Subject: Small indoor quadcopter for next season

Hello,

We make toys and their plastic and electronic components, and we want a palm-sized indoor quadcopter, with caged propellers, for children from eight up. Plan for 150,000 a year. The craft alone, without handset, should leave our plant at no more than 9 dollars.

It must fit our retail tray: 155 x 155 mm in plan and 55 mm high. We have declared a flying weight of 59 g. Our transport papers cover a single 3.7 V lithium cell. We want 9 minutes in the air at a mean draw of no more than 16 W, and it must still climb near the end of that. A charge should take under two hours from our USB-C lead, whose grip is 6.5 mm thick.

It flies indoors, at up to 30 °C, from our existing 2.4 GHz handset at 20 m. It should hold its height by itself, turn away from walls and hands on all four sides, and glow at its corners.

Children will grab it. An open palm laid on top or against the side must not touch a turning blade. A hand will press on the middle with 20 N while the craft stands on a table, and it will land hard, at up to 50 g. It has to pass EN 71-1 and EN 62115, so only a tool may open the battery space, and no fastener may come loose when the space is opened.

Parts that differ only by hand must be easy to tell apart on the line.

Between our own plant and suppliers nearby we have stamping, die casting, plastic and rubber moulding, turning, wire forming, thermoforming, extrusion, die cutting, printing and circuit assembly. We buy motors, cells, connectors and fasteners by the reel or carton.

Please send us a design we can tool.

Regards,
Product planning

**Design reasoning**

**What has to be lifted, and for how long**

I start with energy. Sixteen watts for 9 minutes is 16 × 0.15 = 2.4 Wh. A 700 mAh cell at 3.7 V holds 2.59 Wh, which covers that on paper with 7 % to spare; what it gives at 4 A has to be measured. It weighs 17 g, which is already 29 % of the declared 59 g.

The price settles the motors. Brushless ones last longer, but each needs six transistors and a controller, so 24 transistors in all. A coreless brushed motor needs one transistor and a diode. I take four 7 x 20 mm coreless motors with 1 mm shafts and put the propellers straight on them.

A large, slow propeller needs less power. For a hover thrust of 0.17 N on a 52 mm disc, the ideal power is T·√(T/2ρA), about 1.0 W per rotor. At 40 mm it would be 1.3 W. The tray would allow everything to grow by 11 %, to a propeller of nearly 58 mm. But frame and cage weigh about 25 g and their area would grow by 23 %, which adds some 6 g. The heavier craft then uses up what the larger disc saves, and the weight is my tightest limit. I stay at 52 mm.

I estimate 23,600 rpm and 0.89 mN m in hover, against the motor's 1.0 continuous and 1.5 peak. At 0.71 mN m an ampere, plus the idle current, that is about 1.3 A, inside the motor's 1.5 A. The winding loses 1.3² × 0.52 = 0.9 W. That could leave the can some 45 K over the room, so the pods and motor caps get air slots that let the propeller's wash run down the can. Full throttle on a full cell takes 0.89 × 1.8 = 1.6 mN m, which is over the motor's peak, so the controller's limit of 2.5 A must come down to about 2.1 A.

**Four guards that share a body**

Four round guards would touch their neighbours at points. Rounded hexagons lay about 18 mm of straight wall side by side between left and right, which makes a stiffer joint and leaves a useful body in the middle. The rotors stand 65 mm apart across and 69 mm apart lengthwise. Inside, each guard is 30.2 mm from axis to flat, and the blades keep about 3 mm or more from everything round them. The rim is 6.7 mm high and spans the blades' height, so a palm at the side meets the rim.

On top goes a honeycomb of 14.9 mm pitch with 1 mm ribs. It blocks 1 − (13.9/14.9)² = 13 % of the area. An 8 mm pitch would keep a fingertip out, but would block 23 % and weigh more. I drew the open one, which guards against a palm and not against a finger. You ask for the palm, but EN 71-1 may ask for the finger too; grilles against fingers, above and below, would take the mean draw over 16 W. The ribs are 2.4 mm deep. At 1.5 mm one node would start to yield at about 7 N; strength grows with the square of the depth, so 2.4 mm takes 7 × (2.4/1.5)² = 18 N. The extra 0.9 mm on 4 × 380 mm of rib weighs 1.4 g and lifts the highest draw I expect from 15.5 W to 15.5 × (69.4/68)^1.5 = 16.0 W before leads, so I go no deeper. The depth is added on top: the ribs' underside is 4.7 mm over the blades and 3.5 mm over the hubs.

The cell lies in the belly, between the pods and under the circuit board. The board lies near the rim's joint, so that the sensor leads run in level; a cell on top of it would raise the deck and dome by about 13 mm, to 59 mm, and the tray allows 55.

**Where to split it**

A one-piece basket would trap the mould's core between the grille above and the struts below. So I split the rim at the height of the blade tips. The frame below carries the lower rim, belly, pods, struts and the arms' lower halves; the cage above carries the upper rim, grilles and deck. Both are ABS with 0.9 mm walls, and both come out of plain two-plate moulds. At 150,000 a year moulding is the cheap way, and tools without slides keep it so. Only the dome needs slides, for its two barbs.

Eighteen 1.2 x 4 mm screws join the halves from below. Each boss of the cage has a tapered spigot that enters the frame, so the spigots and not the screws locate the rim.

The landing loads the pods hardest. At 50 g, 69 g of craft pushes with 34 N, or 8.5 N a foot if all four land together. The arm's lower half is a channel about 3.5 mm wide and 3.2 mm deep with a section modulus near 4 mm³. Alone it would see 8.5 × 30 / 4 = 64 MPa at the body, and ABS yields at about 40. Two thin struts from each pod to the rim therefore share the load, and the screwed-on cover closes the channel from above.

**Holding a motor without glue**

The can stands on a seat in the pod's foot. A white cover, screwed down with three 1.2 x 6 mm screws, grips its top with five ribs that are 0.08 mm tight across the can, and its roof clears the can by 0.3 mm. The same moulding is the arm's back, hiding the motor leads, and ends in a plate in the body's wall with a lamp behind it. That gives a glow toward each corner with no extra moulding. The covers come in two mirrored hands, as do the propellers. One pip marks hand A, two mark hand B.

The propellers are polypropylene, which bends in a knock where a stiffer plastic would chip. Their bore is 0.98 mm on the 1 mm shaft, and a shoulder inside stops the hub 0.6 mm over the cap.

**Sensing, radio and wires**

Four infrared emitters lie in the rim's joint, looking forward, back and sideways, with their leads in the hollow webs between the guards. Two receivers stand up through the deck under a polycarbonate dome, which is dyed without pigment so that infrared passes. A barometer under a pad of open-cell foam holds the height. The aerial is a quarter wave, 300/2440/4 m = 31 mm, woven between three pegs under the dome, away from the motor leads.

The board is FR4, 0.8 mm thick, on four screws. Each pair of motor leads runs up inside the pod, one above the other along the arm, and down into a plug. The USB-C mouth lies level in the belly's left side, with 3.9 mm from its axis up to the rim. Half the lead's grip is 3.25 mm, so it passes.

Cell and plug ride on a tray that is also the battery door. Pushed in, it mates the plug with the board's socket. Its two screws form their way through the door once and then turn freely on a neck, so they don't drop out of it.

**Putting it together**

Motors go into the frame, then the populated board, the button from below, the arm covers, the plugs, the emitters and the propellers. The cage goes down over the upright aerial and is screwed from below. The aerial is woven, the dome snaps in, and the battery tray comes last. The price of this order is that a new propeller means taking out 18 screws and freeing the aerial from under a dome whose barbs catch square: a bench job.

**Check against the brief**

- Size: met, at 130.6 x 139.5 x 46.4 mm in a tray of 155 x 155 x 55.
- Weight, 59 g: missed. Bought parts come to 35 g, mouldings and board to about 34 g, so about 69 g before leads. Thinner walls would cost stiffness; a smaller cell would cost flight time. The ribs' extra depth is 1.4 g of the miss: can you declare a new weight once a sample has been weighed?
- One 3.7 V cell: met.
- 9 minutes at 16 W: to be tested. I expect 4.0 to 4.3 A from the cell, less than the motors' 4 × 1.3 A because their current runs on through the diodes while the transistors are off. That is 14.8 to 16.0 W, and 9 minutes takes 86 to 93 % of the charge. If the blades drag more than I assume, it falls to about 8 minutes. The upper figure leaves nothing to spare under your 16 W, and the leads are not in it: they weigh about 1 g and take it to 15.5 × (70.4/68)^1.5 = 16.3 W, which is over, and 94 % of the charge. At least 1 g must come out of frame and cage to bring that back to 16.0 W. Finer grilles above and below would add at least 6 g, and 14.8 × (75/69)^1.5 is already 16.8 W, before the thrust they cost.
- Climb near the end: to be tested. I estimate a lift of 1.8 times the weight on a full cell, or 1.7 within the motor's peak, but only 1.3 times at 3.5 V.
- Charge under two hours: to be tested. 0.7 Ah at 0.5 A is 84 minutes, plus the slow end of the charge.
- Rooms at 30 °C: to be tested. The can may reach 75 °C, and the ABS ribs that grip it may relax; the covers then need a plastic that stands more heat.
- Handset at 20 m, height hold, turning away from obstacles, corner glow: to be tested.
- USB-C lead: met.
- Palm on top or at the side: met for a hand that rests there. Pressed hard it is a weak spot: I expect one node of a grille to start yielding at about 18 N, and the grille can then reach a hub. Whether the ribs keep a child's hard push off hub and blades must be tested on a sample; still deeper ones would add to a draw that may already pass 16 W with the leads. If the ribs fail, the grilles must stand higher; the tray leaves 55 − 46.4 = 8.6 mm.
- 20 N on the middle and 50 g landings: to be tested. A landing on one foot is the worst case: the arm's lower half alone would see 34 × 30 / 4 = 255 MPa. What struts and cover take off it must be worked out before release, and all three deepened if over 40 MPa is left.
- EN 71-1 and EN 62115: to be tested. A fingertip passes a 13.9 mm cell, and the guards are open below; these are the likeliest objections. The controller cuts all four motors after 0.1 s of stall; whether that and the soft blades spare a child's finger must be tried on a sample. If not, it needs the finer grilles, and I must ask you for more than 16 W.
- Battery space: met as to the tool, a screwdriver. That the screws stay isn't shown: their 1.7 mm thread can't drop through the door's 1.45 mm eye, but turned and pulled it may wind back out. If a sample does that, the neck needs a retainer.
- Hands told apart: met, by the pips.
- 9 dollars: not costed; that needs quotes for bought parts and mouldings. Brushed motors, direct drive, nearly slide-free moulds and covers that do three jobs serve it.

Please don't order tools from the model that follows until the arms and the cost are worked out, a sample has flown its 9 minutes within 16 W, kept a hard push on its grilles off the hubs and blades, and passed the trial for fingers, and the new weight is agreed.

design.py (build123d, millimetres) builds the pieces and their assembly, and ends with product, the parts list, where each made piece names the folder of its shop programs. Its other words: bodies: what moves as one, the first standing still; joins: how the copies of a body hold; joints: a tree, each at 0 in the pose drawn; holds_by: the pair that keeps a setting, or hand, or load; lifted: off the floor for this move; stops: copies that meet at the end of a range; cables: drawn only; order: each copy with the way it comes from, and how far; show: about six seconds of the product at work; yearly: how many are made in a year; spec: the ratings, loads, sizes and flows of such a product; drives: what moves each axis; balances: it walks, flies, swims or balances. Part 1 of 2:

FILE: design.py
"""Mini caged quadcopter: four coreless motors drive four propellers directly, each inside a six-sided guard."""
import math
from functools import cache

from build123d import *


WALL = 0.9
DRAFT = 0.6
PLAY = 0.1

# Guards. Sizes of a lobe are given for the front left one; the others mirror it.
ROTOR_X, ROTOR_Y = 32.5, 34.5
LOBE, LOBE_CORNER = 30.2, 14.5  # inside of a guard: centre to flat, corner radius
RIM_WIDTH, RIM_EDGE, RIM_DRAFT = 2.6, 2.0, 4
RIM_LOW, SEAM, RIM_TOP = 27.0, 30.8, 33.7
END_NOTCH, SIDE_NOTCH = 12, 5.5  # radii between neighbouring lobes
OPEN_FROM, OPEN_TO = 112, 322  # between these bearings the rim is a channel, open toward the rotor
LIP = 0.7  # the lower flange stands further in than the upper
SPINE_END, WEB_END, WEB_ROOM = 51.5, 39.5, 2.6  # wire ways to the emitters
BAFFLE_BEHIND, BAFFLE_NOTCH = 8.0, (1.2, 0.6)  # a wall across each wire way keeps the emitter's back light in

# Grilles
CELL = 14.9  # across the flats of a honeycomb cell
CELL_SIDE = CELL / math.sqrt(3)
RIB, RIB_TOP, RIB_EDGE = 1.0, 38.5, 0.3
RIB_LOW = RIB_TOP - 2.4  # the depth carries a push on one node
LEG_BEND, LEG_END, LEG_INSIDE = 25.0, 31.5, 29.0  # along a leg, from the rotor's axis
LEG_RADIUS, LEG_KNEE, LEG_FOOT = 8.5, 1.2, RIM_TOP - WALL

# Deck and dome
DECK, DECK_CORNER, DECK_LOW, DECK_TOP, DECK_EDGE = 22.8, 12, 36.4, 38.7, 0.9
DECK_HOLE, DECK_BAR = 13.6, 7.0
LUG_HEIGHT, LUG_SWEEP = 1.2, 24  # four lugs inside the dome's rim take a push from the side
PEG_HEIGHT, PEGS = 5.5, [(2.3, 4.0, 1.2), (0, 0, 3.0), (2.3, -4.0, 1.2)]  # place and size; the aerial is woven between them, high above the motors' leads
DOME_R, DOME_BAND, DOME_HEIGHT, DOME_WALL = 17.0, 1.3, 7.7, 1.15
DOME_VENT, DOME_VENT_BEARING = 0.6, 22
HOOK_X, HOOK_WIDTH, HOOK_REACH, HOOK_BARB, HOOK_NOSE = 13.6, 3.0, 4.3, 0.4, 1.4
HOOK_THICK, HOOK_PLAY = 1.15, 0.15  # the play lies under the catch, so that the barb always snaps in

# Screws: 1.2 mm thread-forming, pan head
SCREW_D, SCREW_HEAD, SCREW_HEAD_HEIGHT, SCREW_PITCH = 1.2, 2.1, 0.7, 0.4
SHORT_SCREW, LONG_SCREW = 4, 6
PILOT, CLEAR, COUNTERBORE, BOSS, SEAT_BOSS = 1.0, 1.35, 2.3, 3.0, 4.2
RIM_BOSS_FACE, RIM_SCREW_SEAT, RIM_SCALLOP = 29.6, 28.0, 0.7
SPIGOT, SPIGOT_HEIGHT, SPIGOT_TAPER = 2.3, 0.6, 10  # each boss of the cage enters its seat in the frame
WEB_SCREW_X = 25.2  # a screw in each side web closes the body
RIM_BOSS_OUT = 30.2  # from the rotor's axis, square to the guard's flat
RIM_BOSS_LEGS = [(150, -1), (210, -1), (270, -1), (330, -1)]  # corner and side of the leg above each boss

# Arms and pods: x runs from the rotor's axis along the arm
ARM_BEARING, ARM_WIDTH, WIRE_WAY = 50, 3.3, 1.4
ARM_BEND, ARM_TOP, ARM_RADIUS = 15.5, 20.5, 18.0
ARM_LOW, ARM_LOW_BEND, ARM_ROOT = 14.9, 17.5, 30.0
POD_R, POD_CORNER, POD_TOP, POD_SHOULDER, POD_KNEE = 4.7, 2.2, 18.1, 11.5, 5.2
POD_TAPER = 8
POD_FRONT, POD_END, POD_SIDE = -4.5, 9.6, -7.0
POD_LEDGE = 0.6
POD_SLOT, POD_SLOT_TOP, POD_SLOTS = 1.2, 5.8, (1.4, 5.0)
POD_OUTLET_TOP, POD_DRAIN = 10.8, 3.0  # the cooling air leaves by taller slots in the far side and a hole in the foot
GUSSET, GUSSET_FOOT, GUSSET_OUT = 1.3, 6.0, 6.2
CAP_TOP, CAP_END, CAP_EDGE, CAP_HOLE, CAP_SEAT = 22.0, 10.6, 0.6, 3.6, 21.2
CAP_CROWN, CAP_CROWN_R, CAP_ROUND = 0.3, (4.3, 3.2), 2.4
CAP_RIB, CAP_GRIP, CAP_RIBS = 1.0, 0.08, (0, 65, 130, 220, 290)
CAP_COLLAR, CAP_COLLAR_HEIGHT = 3.3, 0.3
CAP_SCREWS = [(6.2, 130), (5.9, 220), (5.5, 0)]  # radius and bearing
CAP_VENT, CAP_VENT_END, CAP_VENT_LOW, CAP_VENTS = 1.7, -3.4, 19.1, (4.3, 7.8)
PIP, PIP_HEIGHT, PIP_PITCH = 1.0, 0.25, 1.8  # one pip on the caps and blades of hand A, two on those of hand B
CAP_PIP = (9.6, 2.0)
PLATE_FROM, PLATE_TO, PLATE_LOW, PLATE_TOP = 1.2, 8.4, 26.8, 36.0  # along the guard's flat
STRUT, STRUT_START, STRUT_BEND, STRUT_TOP, STRUT_DEPTH = 1.0, 8.7, 14.5, 19.5, 2.3

# Belly and battery bay
BELLY_X, BELLY_FRONT, BELLY_REAR = 21.5, -22.0, 30.4
BELLY_KNEE, BELLY_LOW, BELLY_TAPER = 19.6, 15.0, 10
BAY_WIDTH, BAY_FRONT, BAY_REAR, BAY_ROOF, BAY_CORNER = 21.2, -12.4, 26.4, 26.1, 2.0  # for a pack of 20.5 x 38 at most
BAY_VENT, BAY_VENTS = (4.6, 2.4), (20.0, 23.6)  # the rear rotors' wash cools the cell
CELL_SIZE, CELL_BOARD, CELL_EDGE = (20, 36, 12), (18, 1.5, 6), 1.5  # pouch and protection board
CELL_Y, CELL_SWELL = 7.5, 1.0
CELL_LOW = BAY_ROOF - CELL_SWELL - CELL_SIZE[2]
PLUG_Y, PLUG_LEDGE, TOWER_PLAY = -15.2, 1.0, 0.15
DOOR_SCREWS, DOOR_BOSS, DOOR_CORE = [(0, -20.0), (0, 28.3)], 3.8, 2.3
DOOR_KEEL, DOOR_TAB = 5.0, 2.5
CAPTIVE_D, CAPTIVE_LENGTH, CAPTIVE_THREAD, CAPTIVE_PITCH, CAPTIVE_NECK, CAPTIVE_HEAD = 1.7, 8, 3.5, 0.5, 1.2, (3.0, 1.0)  # the door's screws
CAPTIVE_EYE, CAPTIVE_PILOT, CAPTIVE_CLEAR = 1.45, 1.35, 1.9

# Motor: 7 x 20 coreless
CAN_D, CAN_LENGTH, SHAFT_D, SHAFT_LENGTH = 7.0, 20.0, 1.0, 5.0
CAN_LOW = 1.2
CAN_TOP = CAN_LOW + CAN_LENGTH
CAP_ROOF = CAN_TOP + 0.3  # clears the longest can
GUIDE_BEARINGS, GUIDE_TOP, CAN_SEAT = (250, 0), 7.0, 5.0

# Propeller
HUB_D, HUB_LOW, HUB_HEIGHT, HUB_EDGE = 4.9, 22.9, 9.7, 1.2
HUB_DIMPLE = (1.2, 1.0, 0.25)  # radii and depth
HUB_BORE, HUB_RELIEF, HUB_RELIEF_DEPTH = 0.98, 0.6, 6.5  # the core pin holds the bore to 0.01
HUB_BORE_DEPTH = CAN_TOP + SHAFT_LENGTH - HUB_LOW
BLADES, BLADE_LAND, BLADE_CAMBER = 3, 0.5, 0.04
BLADE_FORM = [(0, 0.33), (1 / 6, 0.55), (1 / 2, 0.7)]  # poles of the aerofoil's skin: share of the chord from the nose, share of the thickness
BLADE_PARTING = 5.4
# radius, chord, angle, height over the hub's foot and thickness of each section
BLADE = [(1.6, 3.0, 26, 7.0, 0.85), (6, 5.4, 25, 7.0, 0.8), (11, 6.8, 17.5, 7.2, 0.7), (16, 7.2, 12.5, 7.5, 0.7), (21, 6.6, 9.5, 7.8, 0.7), (24.5, 5.4, 8, 7.9, 0.7), (25.9, 3.6, 7.5, 7.9, 0.7)]

# Electrics
BOARD_LOW, BOARD_THICK, BOARD_FLAT, BOARD_X, BOARD_Y = 29.0, 0.8, 14.4, 22.5, 16.2
BOARD_TOP = BOARD_LOW + BOARD_THICK
BOARD_NOSE = (3.2, -17.2)  # half width and end of the tongue that carries the battery's socket
BOARD_SCREWS = [(sx * 13.4, sy * 6.4) for sx in (-1, 1) for sy in (-1, 1)]
REST, BOARD_RESTS = 1.5, [(-2.6, -12.2), (2.6, -12.2)]  # posts above and below the tongue take the push and pull of the battery's plug
BOARD_NOTCH, BOARD_NOTCH_END = 2.4, 34.2
USB_SHELL, USB_MOUTH, USB_LENGTH, USB_RISE = (3.2, 8.9), (2.6, 8.4), 7.3, 5.9  # USB Type-C receptacle, raised, side entry
USB_X, USB_Z, USB_PLAY = -BELLY_X + 0.2, BOARD_LOW - USB_RISE, 0.15  # its mouth
BUTTON_X, BUTTON_D, BUTTON_HEAD, BUTTON_BORE, BUTTON_GRIP = 16.4, 4.2, 6.4, 7.0, 0.04
SWITCH, SWITCH_STEM, SWITCH_TIP = (5.8, 5.8, 5.0), (3.0, 2.8), (2.0, 2.2)  # self-locking push switch
SWITCH_LATCH, SWITCH_TRAVEL = 1.5, 2.5
BUTTON_TRAVEL = 2.2  # the head lands on the belly before the switch bottoms
BUTTON_TOP = BOARD_LOW - SWITCH[2] - SWITCH_STEM[1]
MOTOR_SOCKET_AT, MOTOR_SOCKET = (37.4, -0.8), (3.2, 4.25, 4.2)  # Molex PicoBlade, two poles
SENSOR_SOCKETS = [(0, -7.5, 270), (18.0, 0, 0), (0, 12.0, 90), (-18.0, 0, 180)]  # the mouth faces this bearing
SENSOR_SOCKET = (2.9, 4.0, 4.25)  # JST SH, two poles, side entry
BATTERY_SOCKET, BATTERY_PIN, BATTERY_PITCH, BATTERY_HOLE = (3.4, 6.2, 6.0), (1.0, 1.8), 2.6, 1.2  # BT2.0
SHROUD, MOTOR_PLUG, SENSOR_PLUG, BATTERY_PLUG = 0.4, 1.3, 1.2, 2.8  # a socket's wall; how far each plug stands out
PLUG_GRIP = 0.04  # a plug is this much wider than its shroud
PLUG_LOW = BOARD_LOW - BATTERY_SOCKET[2] - BATTERY_PLUG
AERIAL_AT, AERIAL_D = (5.7, 10.4), 0.5
PAD_CORNER = 0.8
LEG_PITCH, EMITTER_TAIL = 2.54, 3.0
BAROMETER_AT, BAROMETER, BAROMETER_FOAM = (0, 5.9), (2.5, 2.0, 0.95), (4.0, 4.0, 3.0)
FOAM_POST, FOAM_SQUEEZE = 4.8, 0.8
FOAM_FACE = BOARD_TOP + BAROMETER[2] + BAROMETER_FOAM[2] - FOAM_SQUEEZE
RECEIVERS = [(7.4, 0, 45), (-7.4, 0, 225)]  # each faces this bearing, midway between two emitters
RECEIVER, RECEIVER_LENS, RECEIVER_SPACER = (2.8, 5.0, 7.0), (4.0, 4.6), (1.8, 6.6, 6.5)  # Vishay Minicast; the lens's size and height
EMITTER_D, EMITTER_LENGTH, EMITTER_FLANGE, WINDOW = 2.9, 4.3, (3.8, 1.0), 3.1  # 3 mm lamp
EMITTERS = [(0, -SPINE_END + 0.5, 270), (WEB_END - 0.3, 0, 0), (0, SPINE_END - 0.5, 90), (-WEB_END + 0.3, 0, 180)]

QUARTERS = [(-1, -1), (1, -1), (1, 1), (-1, 1)]  # front left, front right, rear right, rear left
ROTOR = Pos(-ROTOR_X, -ROTOR_Y)
ARM = ROTOR * Rot(Z=ARM_BEARING)
FLAT = Rot(Z=-30)  # x along the guard's flat that faces the body, y square to it
LOW = (Align.CENTER, Align.CENTER, Align.MIN)
HIGH = (Align.CENTER, Align.CENTER, Align.MAX)
WEB_SCREWS = [(side * WEB_SCREW_X, 0) for side in (-1, 1)]


def polar(radius, bearing):
    return radius * math.cos(math.radians(bearing)), radius * math.sin(math.radians(bearing))


def lean(height, angle=DRAFT):
    return height * math.tan(math.radians(angle))


def four(shape):
    """A front left feature and its mirror images in the other three quarters."""
    right = shape.mirror(Plane.YZ)
    return [shape, right, right.mirror(Plane.XZ), shape.mirror(Plane.XZ)]


def prism(outline, start, end, taper=DRAFT, edge=0):
    """An outline at height start, drawn to height end; it narrows by taper, and its far edge is rounded."""
    way = 1 if end > start else -1
    with BuildPart() as part:
        extrude(outline.moved(Pos(Z=start)), amount=abs(end - start), dir=(0, 0, way))
        if taper:
            draft([f for f in part.faces() if abs(f.normal_at().Z) < 0.5], Plane.XY.offset(start), way * taper)
        if edge:
            fillet(part.edges().group_by(Axis.Z)[-1 if way > 0 else 0], edge)
    return part.part


def slab(profile, width):
    """A side profile (x along, y up), stood upright and given its width."""
    with BuildPart() as part:
        extrude(Plane.XZ * profile, amount=width / 2, both=True)
    return part.part


def disc(diameter, at=(0, 0)):
    with BuildSketch() as sketch:
        with Locations(at):
            Circle(diameter / 2)
    return sketch.sketch


def box(x0, x1, y0, y1, corner=0):
    with BuildSketch() as sketch:
        with Locations(((x0 + x1) / 2, (y0 + y1) / 2)):
            Rectangle(x1 - x0, y1 - y0)
        if corner:
            fillet(sketch.vertices(), corner)
    return sketch.sketch


def oval(start, end, width):
    with BuildSketch() as sketch:
        SlotCenterPoint((Vector(start) + Vector(end)) / 2, end, width)
    return sketch.sketch


def hexagon(flat, corner):
    with BuildSketch() as sketch:
        RegularPolygon(flat, 6, major_radius=False, rotation=30)
        fillet(sketch.vertices(), corner)
    return sketch.sketch


def sector(start, end, radius=60):
    with BuildSketch() as sketch:
        Polygon((0, 0), *[polar(radius, start + (end - start) * k / 4) for k in range(5)], align=None)
    return sketch.sketch


def belt(circles):
    """The outline of a taut belt round circles (x, y, radius), which are listed anticlockwise."""
    runs = []
    for (x0, y0, r0), (x1, y1, r1) in zip(circles, circles[1:] + circles[:1]):
        out = math.degrees(math.atan2(y1 - y0, x1 - x0) - math.acos((r0 - r1) / math.hypot(x1 - x0, y1 - y0)))
        runs.append((Vector(x0, y0) + polar(r0, out), Vector(x1, y1) + polar(r1, out)))
    with BuildSketch() as sketch:
        with BuildLine():
            for (start, end), (following, _) in zip(runs, runs[1:] + runs[:1]):
                Line(start, end)
                TangentArc(end, following, tangent=end - start)
        make_face()
    return sketch.sketch


def arch(width, low, top, length):
    """A round-topped slot that runs along y."""
    return slab(belt([(0, low - width, width / 2 + lean(top - low, 1)), (0, top - width / 2, width / 2)]), length)


# ---------------------------------------------------------------- guards

def lobe(grow=0):
    return hexagon(LOBE + grow, LOBE_CORNER + grow)


def between_lobes(zone, grow):
    with BuildSketch() as sketch:
        add(zone)
        with GridLocations(2 * ROTOR_X, 2 * ROTOR_Y, 2, 2):
            add(lobe(grow), mode=Mode.SUBTRACT)
    return sketch.sketch


@cache
def rim_outline():
    with BuildSketch() as sketch:
        with GridLocations(2 * ROTOR_X, 2 * ROTOR_Y, 2, 2):
            add(lobe(RIM_WIDTH))
        Rectangle(2 * ROTOR_X, 2 * ROTOR_Y)
        fillet([v for v in sketch.vertices() if abs(v.X) < 1e-3], END_NOTCH)
        notch = ROTOR_X + 2 * (LOBE + RIM_WIDTH + SIDE_NOTCH) - ROTOR_Y * math.sqrt(3)
        Rectangle(2 * notch - SIDE_NOTCH, SIDE_NOTCH * math.sqrt(3))
        with GridLocations(2 * notch, 0, 2, 1):
            Circle(SIDE_NOTCH, mode=Mode.SUBTRACT)
    return sketch.sketch


def opening(end):
    """The air way of a guard, from the seam to height end."""
    return ROTOR * prism(lobe(), SEAM, end)


def rim_channel(end, inset=0):
    """The hollow of the rim's outer sides, from the seam to height end."""
    with BuildPart() as part:
        add(prism(lobe(RIM_WIDTH - WALL + inset), SEAM, end, RIM_DRAFT, RIM_EDGE - WALL))
        add(prism(sector(OPEN_FROM, OPEN_TO), SEAM, end), mode=Mode.INTERSECT)
    return ROTOR * part.part


def body_room(end, inset=0):
    """The hollow between the four guards, with the wire ways to the emitters."""
    with BuildSketch() as zone:
        Rectangle(2 * LOBE, 2 * LOBE)
        Rectangle(2 * WEB_END, 2 * WEB_ROOM)
        Rectangle(2 * WEB_ROOM, 2 * SPINE_END)
    return prism(between_lobes(zone.sketch, WALL - inset), SEAM, end)


def baffles(start):
    """From height start to the seam."""
    wall = prism(box(-BAFFLE_BEHIND - 0.5, -BAFFLE_BEHIND + 0.5, -WEB_ROOM, WEB_ROOM), start, SEAM)
    return [Pos(x, y) * Rot(Z=bearing) * wall for x, y, bearing in EMITTERS]


def baffle_notches():
    notch = prism(box(-BAFFLE_BEHIND - 1, -BAFFLE_BEHIND + 1, -BAFFLE_NOTCH[0] / 2, BAFFLE_NOTCH[0] / 2), SEAM, SEAM - BAFFLE_NOTCH[1], 0)
    return [Pos(x, y) * Rot(Z=bearing) * notch for x, y, bearing in EMITTERS]


def emitter_seats():
    with BuildPart() as seat:
        with BuildSketch():
            behind = -EMITTER_FLANGE[1] - PLAY
            Polygon((behind, 0), (behind, EMITTER_FLANGE[0] / 2 + PLAY / 2), (PLAY, EMITTER_FLANGE[0] / 2 + PLAY / 2), (PLAY, WINDOW / 2), (8, WINDOW / 2), (8, 0), align=None)
        revolve(axis=Axis.X)
    return [Pos(x, y, SEAM) * Rot(Z=bearing) * seat.part for x, y, bearing in EMITTERS]


def rim_bosses():
    """Where the rim's screws stand, from the rotor's axis; x points out, square to the flat."""
    along = (RIM_BOSS_OUT - CELL / 4) / math.cos(math.radians(30))
    return [Rot(Z=corner) * Pos(along, side * CELL / 2) * Rot(Z=side * 30) for corner, side in RIM_BOSS_LEGS]


def at_rim_screws(shape):
    return [copy for place in rim_bosses() for copy in four(ROTOR * place * shape)]


def at_cage_screws(shape):
    return at_rim_screws(shape) + [Pos(at) * shape for at in WEB_SCREWS]


def plate_notch(end):
    return ROTOR * FLAT * prism(box(PLATE_FROM - 2 * PLAY, PLATE_TO + 2 * PLAY, LOBE - 0.5, LOBE + WALL + 0.5), SEAM, end)


def vault(top, radius, end, knee):
    """The swell of a grille: flat in the middle, and bending down toward each of the six corners."""
    with BuildSketch() as profile:
        with BuildLine():
            drop = radius - math.sqrt(radius**2 - (end - LEG_BEND) ** 2)
            Line((0, top), (LEG_BEND, top))
            TangentArc((LEG_BEND, top), (end, top - drop), tangent=(1, 0))
            Polyline((end, top - drop), (end, LEG_FOOT), (0, LEG_FOOT))
            mirror(about=Plane.YZ)
        make_face()
        fillet([v for v in profile.vertices() if abs(v.X) > end - 0.01 and v.Y > RIM_TOP], knee)
    with BuildPart() as part:
        for bearing in (30, 90, 150):
            add(Rot(Z=bearing) * slab(profile.sketch, 4 * end), mode=Mode.INTERSECT if bearing > 30 else Mode.ADD)
    return part.part


@cache
def under_grille():
    return vault(RIB_LOW, LEG_RADIUS - (RIB_TOP - RIB_LOW), LEG_INSIDE, LEG_KNEE / 2)


@cache
def grille(emblem):
    """Seven cells and twelve legs; on the left side the middle cell carries a cross and a filled triangle."""
    with BuildSketch() as plan:
        centres = [(0, 0)] + [polar(CELL, 60 * k) for k in range(6)]
        with Locations(centres):
            RegularPolygon((CELL + RIB) / 2, 6, major_radius=False, rotation=30)
        with PolarLocations(0, 6, 30), Locations((2.5 * CELL_SIDE, CELL / 2), (2.5 * CELL_SIDE, -CELL / 2)):
            Rectangle(LEG_END - 2 * CELL_SIDE, RIB, align=(Align.MIN, Align.CENTER))
        with Locations(centres):
            RegularPolygon((CELL - RIB) / 2, 6, major_radius=False, rotation=30, mode=Mode.SUBTRACT)
        if emblem:
            Rectangle(2 * CELL_SIDE, RIB, rotation=30)
            Rectangle(2 * CELL_SIDE, RIB, rotation=-30)
            Polygon((0, 0), polar(CELL_SIDE, -30), polar(CELL_SIDE, 30), align=None)
        fillet([v for v in plan.vertices() if Vector(v).length < LEG_BEND], RIB / 2)
    with BuildPart() as part:
        extrude(plan.sketch.moved(Pos(Z=SEAM - 1)), amount=RIB_TOP - SEAM + 2, dir=(0, 0, 1))
        add(vault(RIB_TOP, LEG_RADIUS, LEG_END, LEG_KNEE), mode=Mode.INTERSECT)
        fillet([e for e in part.edges().filter_by_position(Axis.Z, RIB_TOP - 0.001, RIB_TOP + 0.001) if e.length > RIB + 0.01], RIB_EDGE)
        add(under_grille(), mode=Mode.SUBTRACT)
    return part.part


def deck_outline(grow=0):
    return hexagon(DECK + grow, DECK_CORNER + grow)


def hook_slots(inset=0):
    with BuildSketch() as sketch:
        for side in (1, -1):
            with Locations((side * (HOOK_X + PLAY / 2 - 0.9), 0)):
                Rectangle(1.8 + 2 * inset, HOOK_WIDTH + 2 * PLAY + 2 * inset)
    return sketch.sketch


def dome_lugs():
    inside = DOME_R - DOME_WALL - PLAY
    with BuildPart() as lug:
        with BuildSketch(Plane.XZ):
            Polygon((inside - 1.2, 0), (inside, 0), (inside - 0.05, LUG_HEIGHT - 0.4), (inside - 0.3, LUG_HEIGHT), (inside - 1.1, LUG_HEIGHT), align=None)
        revolve(axis=Axis.Z, revolution_arc=LUG_SWEEP)
    return [Pos(Z=DECK_TOP) * Rot(Z=bearing - LUG_SWEEP / 2) * lug.part for bearing in range(45, 360, 90)]


def foam_post(inset=0):
    """It hangs from the deck and presses the barometer's foam. With inset, its hollow."""
    return prism(disc(FOAM_POST - 2 * inset, BAROMETER_AT), DECK_TOP, FOAM_FACE + inset)


def make_cage():
    """Upper half of the rim, four grilles and the deck."""
    roof = DECK_TOP - WALL
    with BuildPart() as under_deck:
        add(prism(deck_outline(-WALL - PLAY), SEAM, roof))
    with BuildPart() as part:
        add(prism(rim_outline(), SEAM, RIM_TOP, RIM_DRAFT, RIM_EDGE))
        add(prism(deck_outline(), RIM_TOP - WALL / 2, DECK_TOP, 1, DECK_EDGE))
        add(four(opening(DECK_LOW)), mode=Mode.SUBTRACT)
        add(four(opening(roof) & under_deck.part), mode=Mode.SUBTRACT)
        add(four(rim_channel(RIM_TOP - WALL)), mode=Mode.SUBTRACT)
        add(body_room(RIM_TOP - WALL) - baffles(RIM_TOP), mode=Mode.SUBTRACT)
        add(body_room(roof) & under_deck.part, mode=Mode.SUBTRACT)
        add(four(plate_notch(PLATE_TOP + 2 * PLAY)), mode=Mode.SUBTRACT)
        add(emitter_seats(), mode=Mode.SUBTRACT)
        # two half-moon windows under the dome, and a catch for each of its hooks
        with BuildSketch(Plane.XY.offset(roof)):
            Circle(DECK_HOLE)
            Rectangle(DECK_BAR, 2 * DOME_R, mode=Mode.SUBTRACT)
            add(hook_slots())
        extrude(amount=WALL, mode=Mode.SUBTRACT)
        catch = prism(box(HOOK_X + PLAY / 2, HOOK_X + PLAY / 2 + 1.3, -HOOK_WIDTH / 2, HOOK_WIDTH / 2), roof, DECK_TOP - HOOK_REACH + HOOK_PLAY, 0)
        add([catch, catch.mirror(Plane.YZ), *dome_lugs(), foam_post()])
        add(foam_post(WALL), mode=Mode.SUBTRACT)
        add([prism(disc(size, (x, y)), DECK_TOP, DECK_TOP + PEG_HEIGHT, 1) for x, y, size in PEGS])
        add([prism(disc(REST + PLAY, at), roof, BOARD_TOP + PLAY) for at in BOARD_RESTS])
        add(at_rim_screws(prism(disc(BOSS), RIM_TOP - WALL / 2, RIM_BOSS_FACE) + prism(box(0, BOSS / 2 + 0.4, -WALL, WALL), RIM_TOP - WALL, SEAM)))
        add([prism(disc(BOSS, at), RIM_TOP - WALL / 2, RIM_BOSS_FACE) for at in WEB_SCREWS])
        add(at_cage_screws(prism(disc(SPIGOT), RIM_BOSS_FACE, RIM_BOSS_FACE - SPIGOT_HEIGHT, SPIGOT_TAPER)))
        # the leg that would run under the deck ends at its skirt
        skirt = prism(deck_outline(-WALL / 2), SEAM, DECK_TOP, 0)
        left, right = four(ROTOR * grille(True) - skirt), four(ROTOR * grille(False) - skirt)
        add([left[0], right[1], right[2], left[3]])
        add(at_cage_screws(prism(disc(PILOT), RIM_BOSS_FACE - SPIGOT_HEIGHT, RIM_SCREW_SEAT + SHORT_SCREW + 0.5)), mode=Mode.SUBTRACT)
    return part.part


# ---------------------------------------------------------------- pods, struts, arms

def pod_outline(grow=0, ledge=0):
    """Round about the motor, with three round corners; the side with the ledge steps in above the shoulder."""
    inset = POD_CORNER - grow
    corners = [(POD_FRONT + inset + ledge / 2, POD_SIDE + inset + ledge), (POD_END - inset, POD_SIDE + inset + ledge), (POD_END - inset, POD_R - inset)]
    return belt([(0, 0, POD_R + grow), *[(x, y, POD_CORNER) for x, y in corners]])


def pod_room(grow=0):
    with BuildPart() as part:
        upper = prism(pod_outline(grow - WALL - lean(POD_TOP - POD_SHOULDER), POD_LEDGE), POD_TOP, POD_KNEE, 0.5)
        add(upper)
        add(prism(Pos(Z=-POD_KNEE) * upper.faces().sort_by(Axis.Z)[0], POD_KNEE, WALL - grow, POD_TAPER))
    return part.part


def pod_slots():
    """Cooling slots, open at the foot: two in each long side and one in each end."""
    deep = 1.9
    places = [Pos(x, POD_SIDE + POD_LEDGE) for x in POD_SLOTS] + [Pos(POD_END, -1) * Rot(Z=90), Rot(Z=200) * Pos(POD_R, 0) * Rot(Z=90)]
    return [place * arch(POD_SLOT, 0, POD_SLOT_TOP, 2 * deep) for place in places] + [Pos(x, POD_R) * arch(POD_SLOT, 0, POD_OUTLET_TOP, 2 * deep) for x in POD_SLOTS]


def motor_room():
    """The can's foot is centred in this bore and stands on its floor."""
    return prism(disc(CAN_D + PLAY), CAN_LOW, POD_TOP, -0.5)


def strut_underside(reach, lift=0):
    """From the pod's shoulder out to the rim."""
    with BuildLine() as line:
        low = STRUT_TOP - STRUT_DEPTH + lift
        Polyline((0, POD_SHOULDER), (7.6, POD_SHOULDER), (9.6, low - 1.2), (STRUT_BEND, low))
        TangentArc((STRUT_BEND, low), (reach + 1.5, RIM_LOW + 0.3 + lift), tangent=(1, 0.1))
    return line.line


STRUTS = [(180, LOBE - LIP), (270, (LOBE - LOBE_CORNER) / math.cos(math.radians(30)) + LOBE_CORNER - LIP)]  # bearing, reach


def strut(reach):
    top = RIM_LOW + WALL - PLAY
    with BuildSketch() as profile:
        with BuildLine():
            add(strut_underside(reach))
            Polyline((reach + 1.5, RIM_LOW + 0.3), (reach + 1.5, top), (reach + 0.4, top))
            Polyline((0, POD_SHOULDER), (0, POD_TOP), (STRUT_START, POD_TOP), (STRUT_START, STRUT_TOP), (STRUT_BEND, STRUT_TOP))
            TangentArc((STRUT_BEND, STRUT_TOP), (reach + 0.4, top), tangent=(1, 0))
        make_face()
    with BuildPart() as part:
        add(slab(profile.sketch, 2 * STRUT))
        add(prism(box(POD_R - WALL, 40, -STRUT / 2 - 0.1, STRUT / 2 + 0.1), POD_SHOULDER, RIM_LOW + WALL, 0.5), mode=Mode.INTERSECT)
    return part.part


def arm_underside(lift=0):
    with BuildLine() as line:
        Polyline((0, POD_SHOULDER), (11.2, POD_SHOULDER), (13.2, ARM_LOW + lift), (ARM_LOW_BEND, ARM_LOW + lift))
        TangentArc((ARM_LOW_BEND, ARM_LOW + lift), (ARM_ROOT - 2 * lift, BELLY_KNEE), tangent=(1, 0))
    return line.line


def above_arm(depth, start, end):
    """Side profile of all that lies above a line that runs depth under the arm's back."""
    radius, centre = ARM_RADIUS + depth, ARM_TOP + ARM_RADIUS
    with BuildSketch() as profile:
        with Locations((ARM_BEND, centre)):
            Circle(radius)
        add(box(0, ARM_BEND, ARM_TOP - depth, centre))
        add(box(start, end, 0, centre), mode=Mode.INTERSECT)
    return profile.sketch


ARM_COVER = ARM_TOP - POD_TOP
ARM_END = (LOBE + WALL) / math.cos(math.radians(60 - ARM_BEARING))  # the inner face of the body's wall


def pod():
    """Motor pod with its two struts and the lower half of its arm."""
    with BuildSketch() as arm:
        with BuildLine():
            add(arm_underside())
            Polyline((ARM_ROOT, BELLY_KNEE), (ARM_END - 0.4, BELLY_KNEE), (ARM_END - 0.4, SEAM), (0, SEAM), (0, POD_SHOULDER))
        make_face()
        add(above_arm(ARM_COVER, 0, 40), mode=Mode.SUBTRACT)
    with BuildPart() as part:
        foot = prism(pod_outline(), POD_SHOULDER, POD_KNEE, 0.5)
        add(foot)
        add(prism(Pos(Z=-POD_KNEE) * foot.faces().sort_by(Axis.Z)[0], POD_KNEE, 0, POD_TAPER, 0.5))
        add(prism(pod_outline(0, POD_LEDGE), POD_SHOULDER, POD_TOP))
        add(slab(arm.sketch, 2 * ARM_WIDTH) & prism(box(POD_END - 2 * WALL, 40, -ARM_WIDTH / 2 - PLAY, ARM_WIDTH / 2 + PLAY), POD_SHOULDER, SEAM, 0.5))
        for bearing, reach in STRUTS:
            add(Rot(Z=bearing - ARM_BEARING) * strut(reach))
        with BuildSketch() as gusset:
            Polygon((-POD_R + 0.4, GUSSET_FOOT), (-POD_R + 0.4, POD_TOP), (-GUSSET_OUT + 0.3, POD_TOP), (-GUSSET_OUT, POD_SHOULDER), align=None)
        blade = box(-2 * GUSSET_OUT, 0, -GUSSET / 2, GUSSET / 2)
        add(slab(gusset.sketch, 2 * GUSSET) & (prism(blade, POD_SHOULDER, POD_TOP) + prism(blade, POD_SHOULDER, 0)))
        for radius, bearing in CAP_SCREWS[:2]:
            add(prism(oval(polar(POD_R, bearing), polar(radius, bearing), BOSS + PLAY / 2), POD_SHOULDER, POD_TOP))
        add(pod_room(), mode=Mode.SUBTRACT)
        # the can's seat, the third screw's post, and two ribs with a lead-in that keep the can's foot against the round wall
        post = CAP_SCREWS[2][0]
        with BuildSketch() as guide:
            Polygon((CAN_D / 2, WALL), (2 * post, WALL), (2 * post, GUIDE_TOP), (CAN_D / 2 + 0.6, GUIDE_TOP), (CAN_D / 2, GUIDE_TOP - 1.5), align=None)
        ribs = [Rot(Z=bearing) * (slab(guide.sketch, 2) & prism(box(0, 8 if bearing else post, -0.5, 0.5), WALL, GUIDE_TOP, 0.5)) for bearing in GUIDE_BEARINGS]
        ribs += [prism(disc(BOSS, (post, 0)), WALL, POD_TOP, 0.5), prism(disc(CAN_SEAT), WALL, CAN_LOW + PLAY)]
        add([rib & pod_room(0.3) for rib in ribs])
        add(motor_room(), mode=Mode.SUBTRACT)
        add(prism(disc(POD_DRAIN), 0, CAN_LOW + PLAY, 0), mode=Mode.SUBTRACT)
        add(pod_slots(), mode=Mode.SUBTRACT)
        for radius, bearing in CAP_SCREWS:
            add(prism(disc(PILOT, polar(radius, bearing)), POD_TOP, CAP_SEAT - LONG_SCREW - 0.6, 0), mode=Mode.SUBTRACT)
    return part.part


def arm_groove():
    """The motor leads' way along the arm, and the notch for the arm's cover in the body's wall."""
    with BuildPart() as part:
        add(slab(above_arm(ARM_COVER + 2.0, POD_END - 2 * WALL, ARM_END + 0.3), 2 * WIRE_WAY))
        add(prism(box(0, 2 * ARM_END, -WIRE_WAY / 2, WIRE_WAY / 2), SEAM, POD_SHOULDER, 0.5), mode=Mode.INTERSECT)
        add(slab(above_arm(ARM_COVER, ARM_ROOT, ARM_END + 0.5), ARM_WIDTH + 2 * PLAY))
    return part.part


# ---------------------------------------------------------------- belly

def bay_outline(grow=0):
    return box(-BAY_WIDTH / 2 - grow, BAY_WIDTH / 2 + grow, BAY_FRONT - grow, BAY_REAR + grow, BAY_CORNER + grow)


def tower_outline(grow=0):
    """Round the battery's plug, which stands on the door; open toward the cell."""
    half, depth = BATTERY_SOCKET[1] / 2 + WALL + PLAY + grow, BATTERY_SOCKET[0] / 2
    with BuildSketch() as sketch:
        add(box(-half, half, PLUG_Y - depth - WALL - PLAY - grow, 0, WALL + grow))
        add(box(-half, half, BELLY_FRONT, PLUG_Y + depth + grow), mode=Mode.INTERSECT)
    return sketch.sketch


def pocket_outline(grow=0):
    """Bay and, at its front, the pocket that guides the door's tower."""
    with BuildSketch() as sketch:
        add(bay_outline(grow))
        add(tower_outline(TOWER_PLAY + grow))
        add(Pos(0, WALL + PLAY + TOWER_PLAY) * tower_outline(TOWER_PLAY + grow))
    return sketch.sketch


def belly(inset=0, top=RIM_LOW + WALL / 2):
    """The body under the rim: flush with the guards' walls down to a knee, then drawn in. With inset, its hollow."""
    zone = box(-BELLY_X + inset, BELLY_X - inset, BELLY_FRONT + inset, BELLY_REAR - inset)
    with BuildPart() as part:
        if inset:
            add(prism(between_lobes(zone, inset), SEAM, BELLY_KNEE))
        else:
            add(prism(zone, top, BELLY_KNEE))
            add(four(opening(BELLY_KNEE)), mode=Mode.SUBTRACT)
        knee = part.faces().sort_by(Axis.Z)[0]
        add(prism(Pos(Z=-BELLY_KNEE) * knee, BELLY_KNEE, BELLY_LOW + inset, BELLY_TAPER))
    return part.part


def bay_shell(inset=0):
    with BuildPart() as part:
        add(prism(bay_outline(WALL + PLAY - inset), BELLY_KNEE, BAY_ROOF + WALL - inset, DRAFT, 0.6))
        add(prism(bay_outline(WALL + PLAY - inset), BELLY_KNEE, BELLY_LOW))
    return part.part


def nose_and_tail():
    """The wall round the tower's pocket and a boss for each of the door's screws."""
    outlines = [tower_outline(TOWER_PLAY + WALL + PLAY), *[disc(DOOR_BOSS, at) for at in DOOR_SCREWS]]
    return [prism(outline, BELLY_KNEE, BELLY_LOW) for outline in outlines] + [prism(outlines[0], BELLY_KNEE, BAY_ROOF)]


def wings(grow=0):
    """The two hollows beside the bay, and the space over its roof."""
    with BuildPart() as part:
        add(belly(WALL - grow))
        add(bay_shell(grow), mode=Mode.SUBTRACT)
        add(prism(box(-BAY_WIDTH / 2 + 1, BAY_WIDTH / 2 - 1, BELLY_FRONT, BELLY_REAR), BELLY_LOW, BAY_ROOF + WALL - grow, 0), mode=Mode.SUBTRACT)
    return part.part


def rim_lip():
    with BuildPart() as part:
        add(prism(lobe(WALL), RIM_LOW, RIM_LOW + WALL, 0))
        add(prism(lobe(-LIP), RIM_LOW, RIM_LOW + WALL, 0), mode=Mode.SUBTRACT)
        add(prism(sector(OPEN_FROM, OPEN_TO), RIM_LOW, RIM_LOW + WALL, 0), mode=Mode.INTERSECT)
    return ROTOR * part.part


def socket_window():
    return box(-BATTERY_SOCKET[1] / 2 - 0.2, BATTERY_SOCKET[1] / 2 + 0.2, PLUG_Y - BATTERY_SOCKET[0] / 2 - 0.2, PLUG_Y + BATTERY_SOCKET[0] / 2 + 0.2, 0.3)


def usb_outline(size):
    run = (size[1] - size[0]) / 2
    return oval((-run, 0), (run, 0), size[0])


def usb_notch():
    """The receptacle drops into it and lies in its round floor; a plug goes in level, under the rim and between the pods."""
    run, radius = (USB_SHELL[1] - USB_SHELL[0]) / 2, USB_SHELL[0] / 2 + USB_PLAY
    profile = belt([(-run, USB_Z, radius), (run, USB_Z, radius), (run + PLAY, BOARD_LOW, radius), (-run - PLAY, BOARD_LOW, radius)])
    return Pos(-BELLY_X + 0.9, 0) * Rot(Z=90) * slab(profile, 2)


def make_frame():
    """Lower half of the rim, the belly with the battery's bay, and four pods on their struts and arms."""
    skin = prism(rim_outline(), SEAM, RIM_LOW, RIM_DRAFT, RIM_EDGE)
    floor = BELLY_LOW + WALL
    with BuildPart() as part:
        add(skin)
        add(four(opening(RIM_LOW)), mode=Mode.SUBTRACT)
        add(four(rim_channel(RIM_LOW + WALL)), mode=Mode.SUBTRACT)
        add(four(rim_lip() & skin))
        add(belly())
        add([bay_shell(), *nose_and_tail()])
        add([copy for place in rim_bosses() for copy in four(ROTOR * place * prism(disc(SEAT_BOSS), RIM_LOW, RIM_BOSS_FACE) & skin)])
        seats = [prism(box(x - SEAT_BOSS / 2, x + SEAT_BOSS / 2, -2 * WEB_ROOM, 2 * WEB_ROOM), RIM_LOW, RIM_BOSS_FACE) for x, _ in WEB_SCREWS]
        add(body_room(RIM_LOW + WALL) - seats - baffles(RIM_LOW), mode=Mode.SUBTRACT)
        add(wings(), mode=Mode.SUBTRACT)
        add(four(plate_notch(PLATE_LOW)), mode=Mode.SUBTRACT)
        add(emitter_seats(), mode=Mode.SUBTRACT)
        # posts for the board, and a rib behind the charging socket that takes the plug's push
        x, y = BOARD_SCREWS[-1]
        post = prism(oval((BAY_WIDTH / 2 + BOSS / 2 + 0.5, y), (x, y), BOSS + PLAY), floor - 0.3, BOARD_LOW, 0.5)
        backstop = prism(box(USB_X + USB_LENGTH + PLAY / 2, -BAY_WIDTH / 2 - WALL / 2, -0.6, 0.6), floor - 0.3, USB_Z + 1, 0.5)
        add([*four(post), backstop, *[prism(disc(REST, at), BAY_ROOF + WALL / 2, BOARD_LOW) for at in BOARD_RESTS]])
        # the bay, open below
        add(prism(pocket_outline(), BELLY_LOW, BAY_ROOF, 0.5), mode=Mode.SUBTRACT)
        # a partition keeps the cell's pouch off the plug
        add(prism(box(-BAY_WIDTH / 4, BAY_WIDTH / 4, BAY_FRONT - WALL, BAY_FRONT + PLAY / 2), BAY_ROOF, BELLY_KNEE, 0.5))
        add(four(ARM * pod()))
        add(four(ARM * arm_groove()), mode=Mode.SUBTRACT)
        add(frame_holes_from_above() + frame_holes_from_below(), mode=Mode.SUBTRACT)
    return part.part


def frame_holes_from_above():
    holes = [prism(disc(PILOT, at), BOARD_LOW, BOARD_TOP - SHORT_SCREW - 0.6, 0) for at in BOARD_SCREWS]
    holes += at_cage_screws(prism(disc(SPIGOT + PLAY), RIM_BOSS_FACE, RIM_BOSS_FACE - SPIGOT_HEIGHT - PLAY, SPIGOT_TAPER))
    holes += [prism(disc(BUTTON_D + 4 * PLAY, (BUTTON_X, 0)), BELLY_LOW, BELLY_LOW + WALL, 0), usb_notch(), *baffle_notches()]
    holes += [prism(disc(DOOR_CORE, at), RIM_LOW + WALL, BELLY_LOW - WALL + CAPTIVE_LENGTH + 0.6) for at in DOOR_SCREWS]
    with BuildSketch() as vents:
        with Locations([(side * (BAY_WIDTH / 4 + 1), y) for side in (1, -1) for y in BAY_VENTS]):
            SlotOverall(*BAY_VENT)
    return holes + [prism(outline, BAY_ROOF, RIM_LOW + WALL, 0) for outline in (socket_window(), *vents.faces())]


def frame_holes_from_below():
    """The rim's counterbores break through its lower edge."""
    holes = at_rim_screws(prism(oval((0, 0), (RIM_SCALLOP, 0), COUNTERBORE), RIM_LOW, RIM_SCREW_SEAT, 0))
    holes += [prism(disc(COUNTERBORE, at), RIM_LOW, RIM_SCREW_SEAT, 0) for at in WEB_SCREWS]
    holes += at_cage_screws(prism(disc(CLEAR), RIM_SCREW_SEAT, RIM_BOSS_FACE - SPIGOT_HEIGHT - PLAY, 0))
    # a captive screw's thread backs out of its pilot into a clear hole, so that the door comes away with it
    tip = BELLY_LOW - WALL + CAPTIVE_LENGTH
    step = tip - CAPTIVE_THREAD
    return holes + [prism(disc(CAPTIVE_CLEAR, at), BELLY_LOW, step) + prism(disc(CAPTIVE_PILOT, at), step, tip + 0.6, 0.5) for at in DOOR_SCREWS]


# ---------------------------------------------------------------- white arms

def cap_outline(grow=0):
    corners = [(*polar(*CAP_SCREWS[0]), 2.2), (*polar(*CAP_SCREWS[1]), 2.5), (CAP_END, POD_SIDE + POD_LEDGE + POD_CORNER, POD_CORNER), (CAP_END, POD_R - POD_CORNER, POD_CORNER)]
    return belt([(x, y, r + grow) for x, y, r in corners])


def cap_body(inset=0):
    """Crowned round the hub, and well rounded along the side with the vents. With inset, its hollow."""
    top = CAP_TOP - inset
    with BuildSketch() as section:
        add(box(POD_SIDE + POD_LEDGE - PLAY + inset, 20, 0, top + PLAY / 2))
        fillet(section.vertices().group_by(Axis.Y)[-1].sort_by(Axis.X)[0], CAP_ROUND - inset)
    with BuildPart() as part:
        add(prism(cap_outline(-inset), POD_TOP, top, 1, 0 if inset else CAP_EDGE))
        add(Rot(Z=90) * slab(section.sketch, 40), mode=Mode.INTERSECT)
        with Locations((0, 0, top)):
            if inset:
                Cylinder(CAN_D / 2 + PLAY, CAP_ROOF - top, align=LOW)
            else:
                Cone(*CAP_CROWN_R, CAP_CROWN, align=LOW)
    return part.part


def cap_ribs():
    """Three bosses, and five ribs with a lead-in that grip the can and leave the air a way past it."""
    grip = (CAN_D - CAP_GRIP) / 2
    with BuildPart() as part:
        with BuildSketch(Plane.XY.offset(POD_TOP)):
            for bearing in CAP_RIBS:
                add(Rot(Z=bearing) * box(0, CAP_SCREWS[2][0] if bearing == 0 else 7, -CAP_RIB / 2, CAP_RIB / 2))
            with Locations([polar(*screw) for screw in CAP_SCREWS]):
                Circle(BOSS / 2 + 2 * PLAY)
            Circle(grip, mode=Mode.SUBTRACT)
        extrude(amount=CAP_TOP - POD_TOP)
        with Locations((0, 0, POD_TOP)):
            Cone(grip + 0.3, grip, 0.6, align=LOW, mode=Mode.SUBTRACT)
    return part.part


def cap_vents():
    """They run over the cap's rounded edge, and lead the propeller's wash down the can."""
    return [prism(oval((x, CAP_VENT_END - CAP_VENT / 2), (x, POD_SIDE - 1), CAP_VENT), CAP_TOP + PLAY, CAP_VENT_LOW, 2) for x in CAP_VENTS]


def pip(at):
    """A hand's mark, on the surface at this point."""
    return prism(disc(PIP, (at.X, at.Y)), at.Z - PIP_HEIGHT, at.Z + PIP_HEIGHT, 3)


def wall_plate(low, top, grow=0):
    return Rot(Z=-ARM_BEARING) * FLAT * prism(box(PLATE_FROM - grow, PLATE_TO + grow, LOBE - PLAY - grow, LOBE + WALL + grow), low, top, 0.5)


def arm_cover(pips):
    """Motor cap, the arm's back and the lamp's plate in the body's wall, for the front left arm."""
    start = CAP_END + POD_CORNER - WALL
    with BuildSketch() as profile:
        add(above_arm(ARM_COVER, start, ARM_END + 1))
        add(above_arm(0, start, ARM_END + 1), mode=Mode.SUBTRACT)
    with BuildPart() as back:
        add(slab(profile.sketch, ARM_WIDTH))
        crown = [f for f in back.faces() if f.normal_at().Z > 0.1]
        fillet([e for f in crown for e in f.edges() if abs(e.center().Y) > ARM_WIDTH / 4], 1.1)
        add(Rot(Z=-ARM_BEARING) * FLAT * prism(box(-20, 20, LOBE + WALL - 0.2, 50), 0, 50, 0), mode=Mode.SUBTRACT)
    with BuildPart() as part:
        add(cap_body())
        add([prism(disc(CAP_COLLAR, polar(*screw)), CAP_SEAT, CAP_TOP + CAP_COLLAR_HEIGHT, 2) for screw in CAP_SCREWS])
        add(back.part)
        add(wall_plate(PLATE_LOW, PLATE_TOP))
        add(cap_body(WALL) - cap_ribs(), mode=Mode.SUBTRACT)
        add(arm_channel(), mode=Mode.SUBTRACT)
        add(cap_vents(), mode=Mode.SUBTRACT)
        with Locations((0, 0, CAP_TOP + CAP_CROWN)):
            Hole(CAP_HOLE / 2)
            with Locations([polar(*screw) for screw in CAP_SCREWS]):
                CounterBoreHole(CLEAR / 2, COUNTERBORE / 2, CAP_TOP + CAP_CROWN - CAP_SEAT)
        add([pip(Vector(CAP_PIP[0], CAP_PIP[1] - k * PIP_PITCH, CAP_TOP)) for k in range(pips)])
    return part.part


def arm_channel():
    with BuildSketch() as profile:
        add(box(CAP_END, ARM_END + 1, POD_TOP - 1, SEAM + 5))
        add(above_arm(WALL, CAP_END, ARM_END + 1), mode=Mode.SUBTRACT)
    return slab(profile.sketch, WIRE_WAY)


def make_arm_cover_a():
    return arm_cover(1)


def make_arm_cover_b():
    with BuildPart() as part:
        add(arm_cover(2).mirror(Plane.XZ))
    return part.part


# ---------------------------------------------------------------- dome, propellers, door, button

def dome_body(inset=0):
    ends = ((-0.3, 1), (-1, 0))
    with BuildLine() as outside:
        Spline((DOME_R - lean(DOME_BAND, 2), DOME_BAND), (0.7 * DOME_R, DOME_BAND + 0.66 * (DOME_HEIGHT - DOME_BAND)), (0, DOME_HEIGHT), tangents=ends, tangent_scalars=(0.7, 1))
    crown = outside.edge()
    points = [crown @ (k / 10) + (crown % (k / 10)).rotate(Axis.Z, 90) * inset for k in range(11)]
    with BuildPart() as part:
        with BuildSketch(Plane.XZ):
            with BuildLine():
                Polyline(points[-1], (0, 0), (DOME_R - inset, 0), points[0])
                Spline(points, tangents=ends)
            make_face()
        revolve(axis=Axis.Z)
    return part.part


def dome_vents():
    return [Rot(Z=side * DOME_VENT_BEARING) * Pos(0, -DOME_R) * arch(DOME_VENT, 0, DOME_VENT + PLAY, 3) for side in (1, -1)]


def make_dome():
    """The dome stands on z = 0; its two hooks pass through the deck and catch under it."""
    inner = HOOK_X - HOOK_THICK
    with BuildSketch() as hook:
        Polygon((inner - 0.2, DOME_HEIGHT), (inner, -HOOK_REACH - HOOK_NOSE), (HOOK_X - 0.3, -HOOK_REACH - HOOK_NOSE), (HOOK_X + HOOK_BARB, -HOOK_REACH - 0.3),
                (HOOK_X + HOOK_BARB, -HOOK_REACH), (HOOK_X, -HOOK_REACH), (HOOK_X, 0), (HOOK_X + HOOK_BARB + PLAY, 0), (HOOK_X + HOOK_BARB + 0.25, DOME_HEIGHT), align=None)
    with BuildPart() as part:
        add(dome_body())
        add(dome_body(DOME_WALL), mode=Mode.SUBTRACT)
        arm = slab(hook.sketch, 2 * HOOK_WIDTH) & prism(box(0, DOME_R, -HOOK_WIDTH / 2 - PLAY, HOOK_WIDTH / 2 + PLAY), DOME_HEIGHT, -HOOK_REACH - HOOK_NOSE)
        arm &= dome_body(WALL / 2) + prism(disc(2 * DOME_R), 0, -2 * HOOK_REACH, 0)
        add([arm, arm.mirror(Plane.YZ)])
        add(dome_vents(), mode=Mode.SUBTRACT)
    return part.part


def blade_points(radius, chord, angle, height, hand):
    """Leading edge, middle and trailing edge of a section's camber line. Hand 1 turns anticlockwise from above."""
    run, rise = polar(chord / 2, angle)
    return [Vector(radius, hand * run, height + rise), Vector(radius, 0, height + BLADE_CAMBER * chord), Vector(radius, -hand * run, height - rise)]


def blade_section(points, thick):
    """An aerofoil about the camber line: a round nose, and a tail that thins to a land."""
    nose, middle, tail = points
    heading = 4 * middle - 3 * nose - tail  # of the camber line, at the nose
    with BuildLine() as line:
        for side in (1, -1):
            poles = [nose + heading * along + (0, 0, side * share * thick) for along, share in BLADE_FORM]
            Bezier(nose, *poles, tail + (0, 0, side * BLADE_LAND / 2))
        Line(tail - (0, 0, BLADE_LAND / 2), tail + (0, 0, BLADE_LAND / 2))
    return Face(line.wire())

def propeller(hand, pips):
    with BuildPart() as blade:
        loft([blade_section(blade_points(*row, hand), thick) for *row, thick in BLADE])
        *row, thick = BLADE[2]
        back = blade_points(*row, hand)[1] + (0, 0, thick / 2)
        add([pip(back + (k * PIP_PITCH, 0, k * PLAY)) for k in range(pips)])
    with BuildPart() as part:
        with BuildSketch(Plane.XZ) as hub:
            Polygon((0, 0), (HUB_D / 2 - 0.1, 0), (HUB_D / 2, BLADE_PARTING), (HUB_D / 2, HUB_HEIGHT), (0, HUB_HEIGHT), align=None)
            fillet(hub.vertices().group_by(Axis.Y)[-1].sort_by(Axis.X)[-1], HUB_EDGE)
            fillet(hub.vertices().group_by(Axis.Y)[0].sort_by(Axis.X)[-1], 0.4)
        revolve(axis=Axis.Z)
        with PolarLocations(0, BLADES):
            add(blade.part)
        with Locations((0, 0, HUB_HEIGHT)):
            Cone(HUB_DIMPLE[1], HUB_DIMPLE[0], HUB_DIMPLE[2], align=HIGH, mode=Mode.SUBTRACT)
        # pressed on the 1 mm shaft, from a lead-in to a shoulder that keeps the hub off the cap
        Cylinder(HUB_RELIEF / 2, HUB_RELIEF_DEPTH, align=LOW, mode=Mode.SUBTRACT)
        Cylinder(HUB_BORE / 2, HUB_BORE_DEPTH, align=LOW, mode=Mode.SUBTRACT)
        Cone(HUB_BORE / 2 + 0.3, HUB_BORE / 2, 0.4, align=LOW, mode=Mode.SUBTRACT)
    return part.part


def make_propeller_a():
    return propeller(-1, 1)


def make_propeller_b():
    return propeller(1, 2)


def well_outline(grow=0):
    half, length = CELL_SIZE[0] / 2 + 0.4 + grow, CELL_SIZE[1] / 2 + 0.4 + grow
    return box(-half, half, CELL_Y - length, CELL_Y + length, BAY_CORNER + grow)


def cell_well():
    return prism(well_outline(), 0, CELL_LOW - BELLY_LOW, 1, CELL_EDGE - 0.6)


def make_battery_door():
    """A tray that carries the cell and its plug: pushed into the bay, it mates the plug with the board's socket."""
    deep = CELL_LOW - BELLY_LOW
    ends = [(x, y + math.copysign(DOOR_TAB, y)) for x, y in DOOR_SCREWS]
    seat = Pos(0, PLUG_Y) * box(-BATTERY_SOCKET[1] / 2 - PLAY / 4, BATTERY_SOCKET[1] / 2 + PLAY / 4, -BATTERY_SOCKET[0] / 2 - PLAY / 4, BATTERY_SOCKET[0])
    lead_way = box(-BATTERY_SOCKET[1] / 2 + PLUG_LEDGE, BATTERY_SOCKET[1] / 2 - PLUG_LEDGE, PLUG_Y - BATTERY_SOCKET[0] / 2, BAY_FRONT)
    with BuildPart() as part:
        add(prism(pocket_outline(WALL), 0, -WALL, 0))
        add(prism(well_outline(WALL), -WALL, deep - WALL, 1, CELL_EDGE + 0.3))
        # a twin keel guards each screw's head, and runs on as a tab for a fingertip
        add(prism(oval(*ends, DOOR_KEEL), 0, deep - WALL + PLAY, 0))
        for end, root in zip(ends, (BAY_FRONT - 1, DOOR_SCREWS[1][1] + PLAY)):
            add(prism(oval((0, root), end, DOOR_KEEL - 2 * WALL), -WALL, deep - WALL, 0), mode=Mode.SUBTRACT)
        add(cell_well(), mode=Mode.SUBTRACT)
        # the plug stands on two ledges in the tower, which enters its pocket before the pins meet
        add(prism(tower_outline(), 0, PLUG_LOW + BATTERY_PLUG - BELLY_LOW - 2 * PLAY, 0.5))
        add(prism(seat, PLUG_LOW - BELLY_LOW, BAY_ROOF, 0), mode=Mode.SUBTRACT)
        add(prism(lead_way, PLUG_LOW - BELLY_LOW, 0, 0.5), mode=Mode.SUBTRACT)
        with Locations(DOOR_SCREWS):
            Hole(CAPTIVE_EYE / 2)
        # air slots under the cell
        with BuildSketch(Plane.XY.offset(deep)), Locations((0, CELL_Y)), GridLocations(11, 5, 2, 7):
            SlotOverall(6.0, 2.8)
        extrude(amount=-WALL, mode=Mode.SUBTRACT)
    return part.part


def make_button():
    """A cap on the switch's stem, which its top at z = 0 bears on."""
    head = BELLY_LOW - BUTTON_TRAVEL - BUTTON_TOP
    with BuildPart() as part:
        add(prism(disc(BUTTON_D), head, 0, 0.5, 0.3))
        add(prism(disc(BUTTON_HEAD), head, head - 1, 1, 0.5))
        Box(SWITCH_TIP[0] - BUTTON_GRIP, SWITCH_TIP[0] - BUTTON_GRIP, BUTTON_BORE, align=HIGH, mode=Mode.SUBTRACT)
        Cone(SWITCH_TIP[0] / 2 - PLAY, SWITCH_TIP[0] / 2 + 0.4, 0.5, align=HIGH, mode=Mode.SUBTRACT)
    return part.part


def make_barometer_foam():
    with BuildPart() as part:
        with BuildSketch():
            RectangleRounded(*BAROMETER_FOAM[:2], PAD_CORNER)
        extrude(amount=BAROMETER_FOAM[2])
    return part.part


def make_board():
    """Six-sided, to fill the room between the guards, with a notch for each motor's leads."""
    with BuildPart() as part:
        with BuildSketch():
            Polygon((2 * BOARD_FLAT, 0), (0, 2 * BOARD_FLAT / math.sqrt(3)), (-2 * BOARD_FLAT, 0), (0, -2 * BOARD_FLAT / math.sqrt(3)), align=None)
            Rectangle(2 * BOARD_X, 2 * BOARD_Y, mode=Mode.INTERSECT)
            add(box(-BOARD_NOSE[0], BOARD_NOSE[0], BOARD_NOSE[1], 0, 1))
            add(four(ARM * oval((LOBE - 2, 0), (BOARD_NOTCH_END - BOARD_NOTCH / 2, 0), BOARD_NOTCH)), mode=Mode.SUBTRACT)
            with Locations(BOARD_SCREWS):
                Circle(CLEAR / 2, mode=Mode.SUBTRACT)
            with Locations((0, PLUG_Y)), GridLocations(BATTERY_PITCH, 0, 2, 1):
                Circle(BATTERY_HOLE / 2, mode=Mode.SUBTRACT)
        extrude(amount=BOARD_THICK)
    return part.part


# ---------------------------------------------------------------- bought parts

def make_motor():
    """Steel can, the magnet fixed at its centre with a sintered bush at each end, and the end cap with the brushes."""
    r, bore, low = CAN_D / 2, SHAFT_D / 2 + 0.02, -CAN_LENGTH
    with BuildPart() as part:
        with BuildSketch(Plane.XZ):
            Polygon((0, low), (r, low), (r, -0.3), (r - 0.3, 0), (1.3, 0), (1.3, 0.6), (bore, 0.6), (bore, low + 4), (2.4, low + 4), (2.4, -1),
                    (r - 0.3, -1), (r - 0.3, low + 2.6), (1.2, low + 2.6), (1.2, low + 1.2), (0, low + 1.2), align=None)
        revolve(axis=Axis.Z)
    return part.part


def make_motor_shaft():
    """Shaft, cup winding and commutator."""
    r, low = SHAFT_D / 2, -CAN_LENGTH
    with BuildPart() as part:
        with BuildSketch(Plane.XZ):
            Polygon((0, SHAFT_LENGTH), (r - 0.1, SHAFT_LENGTH), (r, SHAFT_LENGTH - 0.1), (r, low + 3.9), (2.6, low + 3.9), (2.6, -1.5), (3, -1.5),
                    (3, low + 2.9), (0.8, low + 2.9), (0.8, low + 1.3), (0, low + 1.3), align=None)
        revolve(axis=Axis.Z)
    return part.part


def screw(length, shank=SCREW_D, head=(SCREW_HEAD, SCREW_HEAD_HEIGHT)):
    with BuildPart() as part:
        Cylinder(head[0] / 2, head[1], align=LOW)
        fillet(part.edges().group_by(Axis.Z)[-1], 0.3)
        Cylinder(shank / 2, length, align=HIGH)
        with BuildSketch(Plane.XY.offset(head[1])):
            Rectangle(1.2, 0.3)
            Rectangle(0.3, 1.2)
        extrude(amount=-0.45, mode=Mode.SUBTRACT)
    return part.part


def make_short_screw():
    return screw(SHORT_SCREW)


def make_long_screw():
    return screw(LONG_SCREW)
